Mechanics who work in cramped places (engine bays, under sinks, behind machines) carry one wrench for many nuts. A full-length adjustable wrench has no room to swing there, and a set of fixed spanners is too much to carry. They need a short adjustable wrench for hexagon and square nuts and bolt heads, in metric and inch widths.

The hand that holds the wrench must also set it, by thumb. The setting must hold under a full pull and when the tool is laid down. The user reads the opening in sixteenths of an inch. The handle must be comfortable under a hard pull, with wet or greasy hands, and must hang on a workshop hook. The tool lives in vans and workshops, among oil and damp, and is wiped and oiled now and then.

We plan 50,000 a year. We are a hand-tool maker with forging, casting, pressing, machining, heat treatment, finishing and plastics moulding, and regular suppliers of fasteners, springs, plating, sintered parts and stampings.

| Item | Target or limit |
| --- | --- |
| Nut width across flats | any, up to 25.4 mm (1 in) |
| Overall length | at most 175 mm |
| Head thickness | at most 15 mm |
| Thickness at the jaw tips | at most 9 mm |
| Handle swing needed, hexagon or square | at most 50° |
| Length to hold | at least 85 mm |
| Hand pull in use | 500 N |
| Proof, 17 mm hexagon | 75 N·m, no permanent set |
| Mass | at most 300 g |
| Hook | 5 mm diameter |
| Factory cost | at most €6 |

**Design reasoning**

**What the nut and the hand ask**

1. **Loads.** I size for a 550 N pull 57 mm along the grip, a tenth over the brief. A 17 mm nut sits 106 mm from that point, so the torque is 550 × 0.106 = 58 N·m; I work with 57. The jaws bear on opposite corners of the nut, one flat's length (9.8 mm) apart, so each jaw takes 57 / 0.0098 = 5,800 N. Half as much again, 85 N·m, is my proof load. The tool gets turned over, so either jaw may take the far corner.

2. **Jaw depth.** A 25.4 mm hexagon with its corner against the throat has its far corner 25.4 × 0.866 = 22.0 mm out. The jaws are 23.5 mm deep.

**Getting round a nut in a 50° swing**

3. **Head angle 22.5°.** Turning the wrench over shifts the handle by twice the head angle. At 22.5° that is 45°, so a square needs 45° of swing, and a hexagon needs 45° and 15° in turn. The common 15° head needs only 30° on a hexagon but 60° on a square, so it fails. A wrench with its jaws square to the handle gains nothing from turning over and needs 60° on a hexagon.

**A jaw that the thumb moves and the nut cannot**

4. **Worm and rack.** The worm has one start, 3.5 mm pitch and a mean thread diameter of 11 mm. Its lead angle is atan(3.5 / 34.6) = 5.8°, below the 8.5° friction angle of steel at a coefficient of 0.15. Oiled, at about 0.10, the thread's friction angle is only some 6°, so friction under the worm's end must help to hold. Two starts would halve the 7.4 turns of full travel, but at 11.5° friction in the thread alone would no longer hold the jaw.

5. **Worm size and place.** It is 13.5 mm across, as thick as the head, and stands about 1 mm proud of the sloping neck on both sides for the thumb. Its lower end bears on the window's wall over about 35 mm²: 5,800 / 35 = 166 MPa.

6. **Rack.** Each tooth is 2.7 mm thick and 7.4 mm wide at its root. One tooth alone would see 5,800 / 20 = 290 MPa in shear.

7. **Spring.** A coil of 0.6 mm wire, 5.7 mm outside with three active turns, sits in the worm's upper end. Pressed from 8 to 5 mm it gives about 10 N. It pushes the worm against the wall that takes the load, which removes end play and adds drag, so the setting stays when the tool is laid down.

**A guideway inside a thin head**

8. **Keyhole guide.** The jaw runs on a 7.4 mm round slide in a 7.5 mm bore, joined by a 4.5 mm web in a 4.6 mm slot. The slide cannot pull out through the slot. A T-slot would also hold it, but needs inside corners cut along the whole head; a round bore is drilled and reamed.

9. **Tapered head.** The head is 13.5 mm at its thickest, just behind the bore's axis. That leaves 2.8 mm of steel over the bore on each side, clear of the worm's window. The cheeks fall 4.5° a side to 7.9 mm at the tips. Parallel cheeks would miss the 9 mm limit.

10. **Window corners.** Nut load passes from the worm into the window's lower wall. The corner there, beside the bore, has a 3.5 mm radius, and the upper one 2 mm.

11. **Stops.** Closing ends when the faces meet. Opening ends at 25.9 mm, when the rack's uncut nose meets the worm's end.

**Steel for €6**

12. **Frame and jaw: forged C45.** Chrome-vanadium steel and chrome plating would suit the tool, but cost decides for carbon steel, hardened, blackened and ground bright only on the cheeks. At 50,000 a year dies pay. Sawn plate would have to start at 13.5 mm and be milled away to a 7 mm neck. Forging asks for one flat parting plane, 7° of draft and rounded edges.

13. **Cut the bore first.** The forging is pierced only behind the bore, so the drill runs in solid metal. The bore then locates the cuts for mouth, window, slot and scale.

14. **Scale.** Seventeen ticks, 1/16 in apart, are cut in one cheek, every fourth one longer. A pointer is cut in the jaw.

**A full handle under 300 g**

15. **Steel tang, plastic grip.** The grip's bulk is about 42 cm³; in solid steel it would weigh 330 g alone. I use a tang about 20 × 7 mm. At its first pair of notches 550 N × 43 mm gives about 100 MPa.

16. **Two plastics.** A dipped sleeve is cheaper but too thin to fill the hand. Thick soft plastic alone would squirm under the pull. So a hard polypropylene core is moulded onto the tang, where it fills four notches and cannot slide off, and a thermoplastic elastomer skin goes over it. The grip is 93 mm long, 36 mm wide and 18 mm thick, with a 6.3 mm hanging hole beyond the tang's end.

**Making**

- Frame: roll, bend and forge; drill and ream the bore; drill and tap the pin holes; broach mouth and window; saw the slot and mill the pocket at its end; drill and countersink the tang; cut the scale; harden, blacken, grind the cheeks, oil.
- Sliding jaw: forge near its shape; broach slide, web and shoulders in one stroke, then rack and face from these; cut the pointer; finish as the frame.
- Worm: turn from C45 bar, knurl, thread, drill, counterbore; harden, blacken.
- Worm pin, from a fastener supplier: cold-headed 23MnB4, slotted, thread rolled, hardened.
- Spring, from a spring maker: spring steel wire, closed ends.
- Core and skin: two mouldings on the finished frame.

**Assembly**

1. Mould core, then skin, onto the frame.
2. Oil the guideway and slide the jaw in from the lower edge.
3. Put the spring in the worm. Press it down, enter the worm from the side at the back of the window, and bring it forward into mesh.
4. Pass the pin through and screw it home. Its tip jams in the cone of its blind hole.
5. Run the jaw from end to end; the pointer must read zero when shut.

**Check against the brief**

- Nut width: met, 0 to 25.9 mm. A 25.4 mm square stops at the bevel in the throat and stands about 7 mm past the tips.
- Length: met, about 159 mm.
- Head thickness: met, 13.5 mm. Tips: met, 7.9 mm.
- Swing: met, 45° on both shapes.
- Length to hold: met, 93 mm.
- Hand pull of 500 N: to be tested. It gives 53 N·m on a 17 mm nut, below the 57 I size for. On a smaller nut the same pull loads the jaws more, so that needs a test too.
- Proof, 75 N·m: to be tested. At 85 N·m I estimate local peaks of about 1,400 MPa at the window's corner, 1,600 at the sliding jaw's notch and 2,100 at the rack's roots, all above yield. These elastic sums don't show that no set remains. Before release the yielding must be worked out for the hardness chosen; if it leaves a set or a crack, the radii (only 0.3 mm at the rack's roots) or the sections must grow. The worm pin's bending under the worm's tilt needs the same sum and test. Fatigue and contact dents are not worked out, and must be by then.
- Mass: met by estimate. 29 cm³ of steel and 33 cm³ of plastic make 228 + 30 = 258 g.
- Hook: met, 6.3 mm hole.
- Comfort, and hold with wet or greasy hands: not shown. Mechanics must try sample grips; if hands slip, the skin needs a texture.
- Oil and damp: open. The steel resists rust only while oiled, and oil swells many elastomers, so an oil-resistant grade must be named for the skin and proved by soaking.
- Thumb setting that holds: to be tested, above all with oiled threads. If it creeps, the worm and rack need a finer pitch.
- Reading in sixteenths: met by the scale.
- Cost: not costed. Parts, dies and moulds must be priced against the €6 before tools are ordered. Carbon steel, blackening, a drilled guideway and a cold-headed pin serve it.

Trade-offs I accept:

- The jaw shakes, by estimate, 0.6 mm sideways at its tip; less would need a ground guideway.
- Only the jam at its tip locks the pin; if the load tests loosen it, it needs thread locker.
- The worm's thread runs out thin at its ends.
- The thick plastic under the side panels may sink. If the skin's mould then no longer seals on them, the core must be made thinner there.
- The guideway is unsealed and needs oil.

design.py (build123d, millimetres) builds the pieces and their assembly, and ends with product, the parts list, where each made piece names the folder of its shop programs. Its other words: bodies: what moves as one, the first standing still; joins: how the copies of a body hold; joints: a tree, each at 0 in the pose drawn; holds_by: the pair that keeps a setting, or hand, or load; stops: copies that meet at the end of a range; couples: gears, screws, belts and cables; springs: their two ends; order: each copy with the way it comes from, and how far; show: about six seconds of the product at work; stands: false if it is held, hung or bolted down; in_place: wound, tied or threaded where it sits; yearly: how many are made in a year; spec: the ratings, loads, sizes and flows of such a product.

FILE: design.py
"""Stubby adjustable wrench, 159 mm long, for nuts to 25.4 mm across the flats."""
from functools import cache
from math import hypot, pi, radians, tan

from build123d import *


# Head: X runs along the jaw faces from the throat, Y along the guideway from the fixed face, Z across the cheeks.
jaw_depth, tip_lean, tip_run = 23.5, 1.4, 8
throat_bevel, throat_r = (3.7, 5.5), 2.5  # both ends of the bevel are well rounded for the quench
cheek_z, cheek_angle = 5.8, 4.5  # half thickness at the throat, and taper toward the tips
handle_root, handle_angle = (34.7, -29.5), 22.5
on_handle = Location(handle_root, -handle_angle)

# The corners of both forgings are (x, y or z, radius), with stock where they are cut.
die_draft, edge_r, ridge_r, cheek_stock = 7, 2, 4, 0.5
head_plan = [(8.7, 14.9, 14.5), (-12.5, 14.9, 31), (-25.5, 1.1, 2.5), (-25.5, -3, 2.5), (-5, -2, 3), (-2, -6, 3), (-3, -43.6, 3)]
ridge_x, neck_side = 10.3, [(27, 3.7, 30), (95, 3.1, 30), (120, 1.7, 0)]
tang_root_x, tang_root_w, neck_r = -5, 20.4, 25  # along the handle
tang_l, tang_end, tang_r = 79, (-8, 11), 3  # its edges end on the finger and the palm side
keys_x, key_l, key_depth = (14, 42), 7, 3.3  # notches forged in both edges, which the grip is moulded into
seat_at, seat_z, seat_d, seat_hole = (71, 1.2), 2.9, 4, 2.5  # a countersunk hole by which the core's mould holds the tang's end
jaw_plan = [(-25.5, 2.2, 2.5), (-25.5, -1.5, 2.5), (-15, -12.6, 38), (2, -20, 3), (4.5, -25.5, 3), (14.5, -25.5, 3),
            (14.5, 9.8, 3), (8.5, 13.8, 3), (-2.5, -0.4, 3), (-6, 2, 3)]
jaw_ridge_x, slide_side, broach_stock, root_r = 1.5, [(6, 5, 3), (20, 5, 0)], 1, 1

# Guideway and window
bore_x, bore_d, slot_w, play = 9.75, 7.5, 4.6, 0.1  # slot and running play
saw_d, saw_at = 25, (-4.5, -13)  # the slot ends in the arc of its saw
relief_w, relief_angle, relief_y, relief_x, relief_l = 5, 50, 1.5, 8, 17  # a wider, slanted pocket behind the fixed jaw clears the web
worm_x, window_y = 17, -24.5
window_w, window_l, window_r, window_stock = 15.5, 14, 1, 0.6
front_r = (3.5, 2)  # under the recess, the lower and upper corners beside the bore carry the most load
window_low, window_high = window_y - window_l / 2, window_y + window_l / 2
window_front, window_back = worm_x - window_w / 2, worm_x + window_w / 2
window_corners = [(window_front, window_low, front_r[0]), (window_back, window_low, window_r),
                  (window_back, window_high, window_r), (window_front, window_high, front_r[1])]
pierced_x, pierced_w = 19.2, 10  # the forging is pierced only behind the bore
recess_x, recess_z, recess_flare = 9.4, 5.6, 45  # over the bore the window is forged as a recess

# Scale in sixteenths of an inch, and its pointer
scale_y, tick_step, ticks, long_every = -11, 25.4 / 16, 17, 4
tick_short, tick_long, tick_depth, tick_angle = 1.7, 3, 0.25, 60
pointer_corners, pointer_floor = [(-1, 0), (-3.5, 0.8), (-3.5, -0.8)], (-2.9, 0, -0.6)

# Worm: one start, right hand, lead angle 5.8 degrees
worm_d, worm_root_d, worm_l, hub_l = 13.5, 8.5, window_l - play, 0.9
pitch, flank_angle, groove_floor = 3.5, 20, 0.8
knurls, knurl_depth = 64, 0.2
worm_bore, pocket_d, pocket_depth = 4.2, 6, 4.9
thread_depth, flank_slope = (worm_d - worm_root_d) / 2, tan(radians(flank_angle))
flank, lead_slope = thread_depth * flank_slope, pitch / (pi * (worm_d - thread_depth))

# Sliding jaw, drawn shut
shoulder_x, jaw_bevel, notch, notch_r = -play, (5, 8), (-3.2, -3), 2.2  # the notch is kept shallow for the web's strength
slide_nose = (10, 14)  # the web's edge runs on through the slide, which so bears only where the web backs it
rack_root, rack_tip, gap_floor, gap_r = 10, 12.5, 0.8, 0.3  # the teeth lie at the worm's lead angle
last_gap, gaps = 7, 10
slide_d, web_t = bore_d - play, slot_w - play
# Fully open, the rack's uncut nose meets the worm's hub.
full_opening = (last_gap + gap_floor / 2 + (worm_x - rack_root) * flank_slope - worm_root_d / 2 * hypot(flank_slope, lead_slope)
                - window_low - worm_l)

# Pin and spring
pin_d, pin_l, pin_chamfer, pin_y, pin_sunk = worm_bore - play, 26.5, 0.5, -37.7, 1.4
pin_thread, pin_pitch, pin_thread_l, driver_w, driver_depth = 5, 0.8, 5.5, 0.8, 1.5  # M5, slotted
pin_blank, drill_cone = pin_thread - 0.65 * pin_pitch, tan(radians(31))
pin_hole_end = pin_y + pin_l + (pin_d / 2 - pin_chamfer) * drill_cone  # like a set screw, the pin is locked by its tip in the drill's cone
spring_wire, spring_d, spring_coils, spring_free = 0.6, 5.7, 3, 8
spring_l = window_l - worm_l + pocket_depth

# Grip: X runs along the handle from the mouth. Rows are x, finger side, palm side, half thickness.
grip_rows = [
    (0, -14.3, 14.3, 7.1), (0.3, -14.7, 14.7, 7.4), (1, -14.8, 14.8, 7.6), (2.5, -14.5, 14.7, 7.6), (5, -13.9, 14.6, 7.7),
    (8.5, -13.3, 14.5, 7.8), (12.5, -12.8, 14.6, 8), (17, -12.9, 14.7, 8.2), (21, -14.7, 14.8, 8.4), (25, -16.3, 15, 8.5),
    (30, -16, 15.3, 8.7), (36, -14.8, 15.9, 8.8), (42, -14.2, 16.6, 8.9), (47, -14.9, 17.2, 9), (52, -16.8, 17.8, 9),
    (57, -17.8, 18.4, 9), (63, -16.8, 18.8, 9), (69, -15.4, 19, 8.9), (75, -14.8, 18.3, 8.7), (80, -15.5, 16.4, 8.4),
    (84, -16.8, 13.8, 7.9), (87.5, -17.2, 10.7, 7.1), (90, -16.2, 7.4, 5.9), (92, -13.8, 3, 4.1), (93.1, -10.8, -1.8, 2.2),
    (93.5, -8.5, -5, 0.9)]
core_rows = [(0, -12.7, 12.7, 6), (15, -11.3, 12.6, 6.2), (25, -12.6, 12.8, 6.3), (42, -11.6, 13.6, 6.5), (57, -13, 15, 6.5),
             (68, -12, 15, 5.8), (75, -11.6, 14.3, 4.7), (79, -12, 13.3, 3.5), (81.5, -12.6, 11.8, 2.3), (87.5, -13.5, 6.5, 2.1),
             (90.5, -11, 1.5, 1.5)]
section = [(0, 0), (0.015, 1.25), (0.05, 0.975), (0.95, 0.975), (0.985, 1.25), (1, 0)]  # shares of a row's width and half thickness
oval_at, oval_l, oval_w, oval_angle, oval_draft = (36.2, 0.5), 58, 22, -2.5, 0.2  # the same oval on the back
oval_proud = 0.1  # the skin's mould seals on the ovals by squeezing them flush
hang_at, hang_d, hang_draft, boss_d, boss_l = (85.5, -1.8), 6.3, 0.2, 9.4, 9
arc_z, arcs = 8.3, [(79, 10.5), (80.8, 8.5), (81.8, 7.2), (83, 5.8), (84, 4.5)]  # x and radius of the steps round the hanging hole
arc_step, arc_fade, arc_flare = 0.5, 1.8, 0.7  # each step is the grip's own surface, sunk and moved toward the butt
mouth_x, mouth_draft = 0.1, 1  # the mouth's face is formed by both mould halves
gate_at = (62, 14.85)  # a flat on the core's palm side

# Corners (x, y, radius) of the cut edges
mouth_corners = [(0, -48), (0, -throat_bevel[1], throat_r), (-throat_bevel[0], 0, throat_r), (-jaw_depth, 0), (tip_lean - jaw_depth, tip_run)]
jaw_corners = [(-jaw_depth - tip_lean, -tip_run), (-jaw_depth, 0), (-jaw_bevel[0], 0), (*notch, notch_r), slide_nose]


def rack_corners(back):
    """What is cut from the slide, out to x = back: the gaps and the tips between them. The tail ends in a gap, the nose stays whole."""
    def on_flank(k, side, x, r=0):
        return x, last_gap - k * pitch + side * (gap_floor / 2 + (x - rack_root) * flank_slope), r

    corners = [(back, -30), (rack_root, -30)]
    for k in range(gaps - 1, 0, -1):
        corners += [on_flank(k, 1, rack_root, gap_r), on_flank(k, 1, rack_tip), on_flank(k - 1, -1, rack_tip), on_flank(k - 1, -1, rack_root, gap_r)]
    return [*corners, on_flank(0, 1, rack_root, gap_r), on_flank(0, 1, back)]


def cheek(x):
    """Half thickness over the ground cheeks."""
    return cheek_z + x * tan(radians(cheek_angle))


def cheek_plane(y=0, side=1):
    """The front or back cheek, with its origin on the throat."""
    rise = tan(radians(cheek_angle))
    return Plane((0, y, side * cheek_z), x_dir=(1, 0, side * rise), z_dir=(-rise, 0, side))


def outline(corners):
    """A face within corners (x, y[, radius])."""
    with BuildSketch(mode=Mode.PRIVATE) as sketch:
        with BuildLine():
            FilletPolyline([c[:2] for c in corners], radius=[c[2] if c[2:] else 0 for c in corners], close=True)
        make_face()
    return sketch.face()


def forging(plan, ridge, behind, stock=cheek_stock):
    """A drop forging parted on Z = 0. From the side, its cheeks rise to the ridge, and the corners behind follow."""
    crown = [(-30, cheek(-30) + stock), (ridge, cheek(ridge) + stock, ridge_r), *behind]
    with BuildPart() as part:
        extrude(plan, amount=8, dir=(0, 0, 1))
        draft(part.faces().filter_by(Plane.XY, reverse=True), Plane.XY, die_draft)
        extrude(Plane.XZ * outline([*crown, (crown[-1][0], 9), (crown[0][0], 9)]), amount=80, both=True, mode=Mode.SUBTRACT)
        rim = part.faces().filter_by(lambda f: 0 < f.normal_at().Z < 0.5)
        fillet(rim.edges().filter_by(lambda e: e.bounding_box().min.Z > 1), edge_r)
        mirror(about=Plane.XY)
    return part.part


def frame_plan(keys=keys_x):
    """The frame's outline on the parting line: the head, then the tang's finger side and palm side."""
    corners = [(x + ahead, depth, tang_r) for x in keys for ahead, depth in ((-key_l / 2, 0), (0, key_depth), (key_l / 2, 0))]
    edges = []
    for side, end in zip((-1, 1), tang_end):
        slope = (end - side * tang_root_w / 2) / (tang_l - tang_root_x)
        for x, depth, r in [(tang_root_x, 0, neck_r), *corners, (tang_l, 0, tang_r)][::-side]:
            at = (on_handle * Pos(x, end - (tang_l - x) * slope - side * depth)).position
            edges.append((at.X, at.Y, r))
    return outline([*head_plan, *edges])


@cache
def frame_forging():
    hole_l = window_l - 2 * window_stock
    with BuildSketch() as plan:
        add(frame_plan())
        with Locations((pierced_x, window_y)):
            RectangleRounded(pierced_w, hole_l, window_r, mode=Mode.SUBTRACT)
    with BuildPart() as part:
        add(forging(plan.face(), ridge_x, neck_side))
        with BuildSketch(Plane.XY.offset(recess_z)), Locations((recess_x, window_y)):
            RectangleRounded(window_back - recess_x, hole_l, window_r / 2, align=(Align.MIN, Align.CENTER))
        recess = extrude(amount=3, taper=-recess_flare, mode=Mode.SUBTRACT)
        mirror(recess, about=Plane.XY, mode=Mode.SUBTRACT)
    return part.part


@cache
def jaw_forging():
    """Web, shoulders and slide are forged with stock for the broach; the bevel and the web beside it are forged to size."""
    lean = (cheek_z - web_t / 2) * tan(radians(die_draft))
    web, slide, shoulder = web_t / 2 + broach_stock, slide_d / 2 + broach_stock, shoulder_x + broach_stock
    run = (jaw_bevel[0] + shoulder_x) / jaw_bevel[1]
    with BuildPart() as sunk:  # what the die sinks beside the web and round the slide
        with BuildSketch(Plane.XY.offset(web_t / 2)), Locations((lean, 0)):
            add(outline([(-jaw_bevel[0] - 20 * run, 20), (shoulder, -(jaw_bevel[0] + shoulder) / run, ridge_r), (shoulder, -30), (20, -30), (20, 20)]))
        extrude(amount=5, taper=-die_draft)
        fillet(sunk.edges().group_by(Axis.Z)[0], root_r)
        with BuildSketch(Plane.XZ):
            add(outline([(-2 * broach_stock, web_t - web), (2 * broach_stock, web), (bore_x - slide, web, edge_r),
                         (bore_x - slide / 2, slide, edge_r), (bore_x + slide / 2, slide, edge_r), (bore_x + 1.5 * slide, 0)]))
        extrude(amount=30, both=True, mode=Mode.SUBTRACT)
    with BuildPart() as part:
        add(forging(outline(jaw_plan), jaw_ridge_x, slide_side))
        add([sunk.part, sunk.part.mirror(Plane.XY)], mode=Mode.SUBTRACT)
    return part.part


def tang_seat():
    """The hole in the tang, its two countersinks, and the holes that the mould's pins leave in the core. The skin fills them."""
    with BuildPart() as seat:
        with BuildSketch(Plane.XZ):
            Polygon((0, 0), (seat_hole / 2, 0), (seat_hole / 2, seat_z - (seat_d - seat_hole) / 2), (seat_d / 2, seat_z),
                    (seat_d / 2, 10), (0, 10), align=None)
        revolve()
        mirror(about=Plane.XY)
    return Pos(seat_at) * seat.part


def make_frame():
    with BuildPart() as frame:
        add(frame_forging())
        for side in (1, -1):
            split(bisect_by=cheek_plane(side=side), keep=Keep.BOTTOM)
        with BuildSketch():  # throat, fixed face and window
            add([outline([*mouth_corners, (-30, tip_run), (-30, -48)]), outline(window_corners)])
        extrude(amount=8, both=True, mode=Mode.SUBTRACT)
        with BuildSketch(Plane.XZ), Locations((bore_x, 0)):  # guide bore
            Circle(bore_d / 2)
        extrude(amount=50, both=True, mode=Mode.SUBTRACT)
        with BuildSketch(), Locations((saw_at[0], saw_at[1] - 20)):  # slot
            SlotCenterToCenter(40, saw_d, rotation=90)
        extrude(amount=slot_w / 2, both=True, mode=Mode.SUBTRACT)
        slant = Plane.YZ.rotated((0, 0, relief_angle))
        with BuildSketch(slant), Locations(((relief_y - relief_l / 2) * slant.x_dir.Y, 0)):  # pocket at the slot's end
            SlotCenterToCenter(relief_l * slant.x_dir.Y, relief_w)
        pocket = extrude(amount=20, both=True, mode=Mode.PRIVATE)
        add(pocket.split(Plane.YZ.offset(relief_x), Keep.BOTTOM), mode=Mode.SUBTRACT)
        with BuildSketch(), Locations((worm_x, 0)):  # tapped M5 and blind holes for the pin
            Polygon((0, -45), (pin_thread / 2, -45), (pin_thread / 2, window_y), (worm_bore / 2, window_y),
                    (worm_bore / 2, pin_hole_end - drill_cone * worm_bore / 2), (0, pin_hole_end), align=None)
        revolve(axis=Axis((worm_x, 0, 0), (0, 1, 0)), mode=Mode.SUBTRACT)
        add(on_handle * tang_seat(), mode=Mode.SUBTRACT)
        half = 2 * tick_depth * tan(radians(tick_angle / 2))
        for length, every in ((tick_short, 1), (tick_long, long_every)):  # scale
            with BuildSketch(Plane((0, scale_y, cheek_z), x_dir=(0, 1, 0), z_dir=cheek_plane().x_dir)):
                with Locations([(-k * tick_step, 0) for k in range(0, ticks, every)]):
                    Polygon((0, -tick_depth), (half, tick_depth), (-half, tick_depth), align=None)
            extrude(amount=length, both=True, mode=Mode.SUBTRACT)
    return frame.part


def make_sliding_jaw():
    with BuildPart() as jaw:
        add(jaw_forging())
        for side in (1, -1):
            split(bisect_by=cheek_plane(side=side), keep=Keep.BOTTOM)
        with BuildSketch(Plane.XZ):  # shoulders, web and round slide
            with Locations((shoulder_x, 0)):
                Rectangle(20, 16, align=(Align.MIN, Align.CENTER))
                Rectangle(bore_x, web_t, align=(Align.MIN, Align.CENTER), mode=Mode.SUBTRACT)
            with Locations((bore_x, 0)):
                Circle(slide_d / 2, mode=Mode.SUBTRACT)
        extrude(amount=30, both=True, mode=Mode.SUBTRACT)
        extrude(outline(rack_corners(worm_x)), amount=5, dir=(0, lead_slope, 1), both=True, mode=Mode.SUBTRACT)
        with BuildSketch():  # tip, face, notch and the web's edge
            add(outline([*jaw_corners, (-30, slide_nose[1]), (-30, -tip_run)]))
        extrude(amount=8, both=True, mode=Mode.SUBTRACT)
        on_cheek = cheek_plane(scale_y)  # pointer
        loft([on_cheek * outline(pointer_corners), Vertex(on_cheek.from_local_coords(pointer_floor))], mode=Mode.SUBTRACT)
    return jaw.part


def make_worm():
    root, crest = worm_root_d / 2, worm_d / 2
    with BuildPart() as worm:
        with BuildSketch(Plane.XZ):
            Polygon((worm_bore / 2, 0), (root, 0), (crest, flank), (crest, worm_l - hub_l - flank), (root, worm_l - hub_l), (root, worm_l),
                    (pocket_d / 2, worm_l), (pocket_d / 2, worm_l - pocket_depth), (worm_bore / 2, worm_l - pocket_depth), align=None)
        revolve()
        with BuildSketch(Plane.XZ), Locations((root, 0)):  # thread groove
            deep = thread_depth + 0.3
            half = groove_floor / 2 + deep * flank_slope
            Polygon((0, -groove_floor / 2), (deep, -half), (deep, half), (0, groove_floor / 2), align=None)
        turn = sweep(path=Helix(pitch, pitch, root, mode=Mode.PRIVATE), is_frenet=True, mode=Mode.PRIVATE)
        for k in range(-1, 5):
            add(Pos(Z=k * pitch) * turn, mode=Mode.SUBTRACT)
        with BuildSketch(), PolarLocations(crest, knurls, start_angle=180 / knurls):  # straight knurl
            RegularPolygon(knurl_depth, 4)
        extrude(amount=worm_l, mode=Mode.SUBTRACT)
    return worm.part


def make_worm_pin():
    with BuildPart() as pin:
        with BuildSketch(Plane.XZ):
            Polygon((0, 0), (pin_thread / 2, 0), (pin_thread / 2, pin_thread_l), (pin_blank / 2, pin_thread_l),
                    (pin_d / 2, pin_thread_l + pin_chamfer), (pin_d / 2, pin_l - pin_chamfer), (pin_d / 2 - pin_chamfer, pin_l), (0, pin_l), align=None)
        revolve()
        Box(2 * pin_thread, driver_w, 2 * driver_depth, mode=Mode.SUBTRACT)
    return pin.part


def make_worm_spring():
    with BuildPart() as spring:
        with BuildSketch():
            Circle(spring_d / 2)
            Circle(spring_d / 2 - spring_wire, mode=Mode.SUBTRACT)
        extrude(amount=spring_l)
    return spring.part


def lofted(rows, ruled=False):
    """A body through full, rounded sections that lean in from the parting plane."""
    with BuildPart() as body:
        for x, y0, y1, z in rows:
            with BuildSketch(Plane.YZ.offset(x)):
                with BuildLine():
                    for side in (z, -z):
                        Bezier([(y0 + along * (y1 - y0), up * side) for along, up in section])
                make_face()
        loft(ruled=ruled)
    return body.part


def core_room():
    """The hard sleeve with its boss."""
    with BuildPart() as room:
        add(lofted(core_rows, ruled=True))
        split(bisect_by=Plane.ZX.offset(gate_at[1]), keep=Keep.BOTTOM)
        with BuildSketch(), Locations(hang_at):
            Circle(boss_d / 2)
        extrude(amount=boss_l / 2, both=True, taper=3)
        add(tang_seat(), mode=Mode.SUBTRACT)
    return room.part


def ovals(proud=oval_proud):
    """The two ovals, drawn on through the skin until they stand proud of it."""
    with BuildPart() as oval:
        for z, wider in ((0, oval_draft), (10, 0)):
            with BuildSketch(Plane.XY.offset(z)), Locations(oval_at):
                Ellipse(oval_l / 2 + wider, oval_w / 2 + wider, rotation=oval_angle)
        loft()
        add(Pos(Z=proud) * lofted(grip_rows), mode=Mode.INTERSECT)
        mirror(about=Plane.XY)
    return oval.part


@cache
def grip_shape():
    """The outside of the grip, with the stepped arcs and the hanging hole."""
    body = lofted(grip_rows)
    with BuildPart() as grip:
        add(body)
        for k, (x, r) in enumerate(arcs, 1):
            riser = Pos(x, hang_at[1], arc_z - k * arc_step) * Cone(r - 4 * arc_flare, r + 4 * arc_flare, 8, mode=Mode.PRIVATE)
            step = riser - Pos(k * arc_fade, 0, -k * arc_step) * body
            add([step, step.mirror(Plane.XY)], mode=Mode.SUBTRACT)
        with BuildSketch(Plane.XZ.offset(-hang_at[1])), Locations((hang_at[0], 0)):  # hanging hole
            Polygon((0, -10), (hang_d / 2 + hang_draft, -10), (hang_d / 2, 0), (hang_d / 2 + hang_draft, 10), (0, 10), align=None)
        revolve(axis=Axis((*hang_at, 0), (0, 0, 1)), mode=Mode.SUBTRACT)
        with BuildSketch(Plane.XZ), Locations((mouth_x, 0)):  # draft on the mouth's face
            lean = 10 * tan(radians(mouth_draft))
            Polygon((0, 0), (lean, 10), (-1, 10), (-1, -10), (lean, -10), align=None)
        extrude(amount=20, both=True, mode=Mode.SUBTRACT)
    return grip.part


def core_shape(proud=oval_proud):
    """The outside of the core."""
    with BuildPart() as core:
        add(core_room())
        add(grip_shape(), mode=Mode.INTERSECT)
        add(ovals(proud))
    return core.part


def make_grip_core():
    with BuildPart() as core:
        add(core_shape())
        add(on_handle.inverse() * frame_forging(), mode=Mode.SUBTRACT)
    return core.part


def make_grip_skin():
    with BuildPart() as skin:
        add(grip_shape())
        add(core_room() + ovals(), mode=Mode.SUBTRACT)
    return skin.part


height, opening = 79.1, 13.7
pose = Location((0, 0, height), (90, 0, 0))
per_mm = 360 / pitch  # degrees of the worm
worm_turn = (180 - (last_gap - opening - window_low - pitch / 2) * per_mm) % 360  # its thread lies in the rack's gaps
jaw_force, nut_corner, hand_force = 5800, -14.7, 550  # 57 N m on a 17 mm hexagon; one and a half times that is the proof torque of 85 N m


def on_pin(y, turn=0):
    return pose * Location((worm_x, y, 0), (-90, 0, turn))


if __name__ == "__main__":
    assembly = Compound(children=[
        pose * make_frame(),  # Frame-1
        pose * Pos(0, -opening) * make_sliding_jaw(),  # Sliding jaw-1
        on_pin(window_low, worm_turn) * make_worm(),  # Worm-1
        on_pin(window_high - spring_l) * make_worm_spring(),  # Worm spring-1
        on_pin(pin_y) * make_worm_pin(),  # Worm pin-1
        pose * on_handle * make_grip_core(),  # Grip core-1
        pose * on_handle * make_grip_skin(),  # Grip skin-1
    ])

product = {
    "name": "Stubby adjustable wrench",
    "yearly": 50000,
    "pieces": {
        "Frame": {"folder": "frame", "material": "steel C45", "finish": "ground steel",  # only the cheeks are bright, the rest is blackened
                  "threads": [{"male": False, "d": pin_thread, "pitch": pin_pitch, "from": [worm_x, pin_y - pin_sunk, 0], "to": [worm_x, window_low, 0]}]},
        "Sliding jaw": {"folder": "sliding_jaw", "material": "steel C45", "finish": "ground steel"},  # blackened but for its cheeks
        "Worm": {"folder": "worm", "material": "steel C45", "finish": "blackened steel"},
        "Worm pin": {"folder": "worm_pin", "material": "bolt steel 23MnB4", "finish": "blackened steel",
                     "threads": [{"male": True, "d": pin_thread, "pitch": pin_pitch, "from": [0, 0, 0], "to": [0, 0, pin_thread_l]}]},
        "Worm spring": {"folder": "worm_spring", "material": "spring steel", "finish": "steel"},
        "Grip core": {"folder": "grip_core", "material": "PP", "finish": "#e01818 plastic"},
        "Grip skin": {"folder": "grip_skin", "material": "TPE", "finish": "#343438 rubber"},
    },
    "bodies": {"frame": ["Frame-1", "Worm pin-1", "Worm spring-1", "Grip core-1", "Grip skin-1"], "worm": ["Worm-1"], "jaw": ["Sliding jaw-1"]},
    "joins": [["Grip core-1", "Frame-1", "overmould"], ["Grip skin-1", "Grip core-1", "overmould"]],
    "joints": [
        {"name": "worm", "type": "hinge", "on": "frame", "moves": "worm", "at": [worm_x, 0, height + window_y], "axis": [0, 0, 1],
         "range": [-opening * per_mm, (full_opening - opening) * per_mm], "holds_by": ["Worm spring-1", "Worm-1"]},
        {"name": "jaw", "type": "slide", "on": "frame", "moves": "jaw", "at": [bore_x, 0, height - opening], "axis": [0, 0, -1],
         "range": [-opening, full_opening - opening]},
    ],
    "couples": [{"follows": "jaw", "drive": "worm", "ratio": 1 / per_mm, "between": ["Sliding jaw-1", "Worm-1"]}],
    "stops": [{"joint": "jaw", "at": -opening, "between": ["Sliding jaw-1", "Frame-1"]},
              {"joint": "jaw", "at": full_opening - opening, "between": ["Sliding jaw-1", "Worm-1"]}],

    "springs": [{"copy": "Worm spring-1", "from": ["worm", [worm_x, 0, height + window_high - spring_l]],
                 "to": ["frame", [worm_x, 0, height + window_high]]}],
    "order": [
        {"put": ["Frame-1"]},
        {"put": ["Grip core-1"], "from": list((pose * on_handle).x_axis.direction), "travel": 90},  # injected round the tang
        {"put": ["Grip skin-1"], "in_place": "poured"},  # injected round the core
        {"put": ["Sliding jaw-1"], "from": [0, 0, -1], "travel": 45},
        {"group": "worm", "steps": [{"put": ["Worm-1"]}, {"put": ["Worm spring-1"], "from": [0, 0, 1], "travel": 8}]},
        {"put": ["@worm"], "path": [[0.9, 0, 0], [0, -20, 0]]},  # in at the back of the window, then forward into mesh
        {"put": ["Worm pin-1"], "from": [0, 0, -1], "travel": 32},
    ],
    "show": [{"move": {"worm": (25.4 - opening) * per_mm}, "seconds": 1.6}, {"move": {"worm": -opening * per_mm}, "seconds": 2.8},
             {"move": {"worm": 0}, "seconds": 1.6}],
    "stands": False,
    "spec": {
        "work": [{"drive": "worm", "by": "finger", "out": "jaw", "travel": full_opening, "newtons": 10}],
        # The nut's far corner bears on the sliding jaw, or on the fixed one when the handle is pulled the other way.
        "loads": [{"joint": "jaw", "newtons": jaw_force},
                  {"on": "Sliding jaw-1", "newtons": jaw_force, "way": [0, 0, -1], "at": [nut_corner, 0, height - opening]},
                  {"on": "Frame-1", "newtons": jaw_force, "way": [0, 0, 1], "at": [nut_corner, 0, height]},
                  {"on": "Grip skin-1", "newtons": hand_force, "way": list(-(pose * on_handle).y_axis.direction),
                   "at": list((pose * on_handle * Pos(57, 18)).position)}],
    },
}
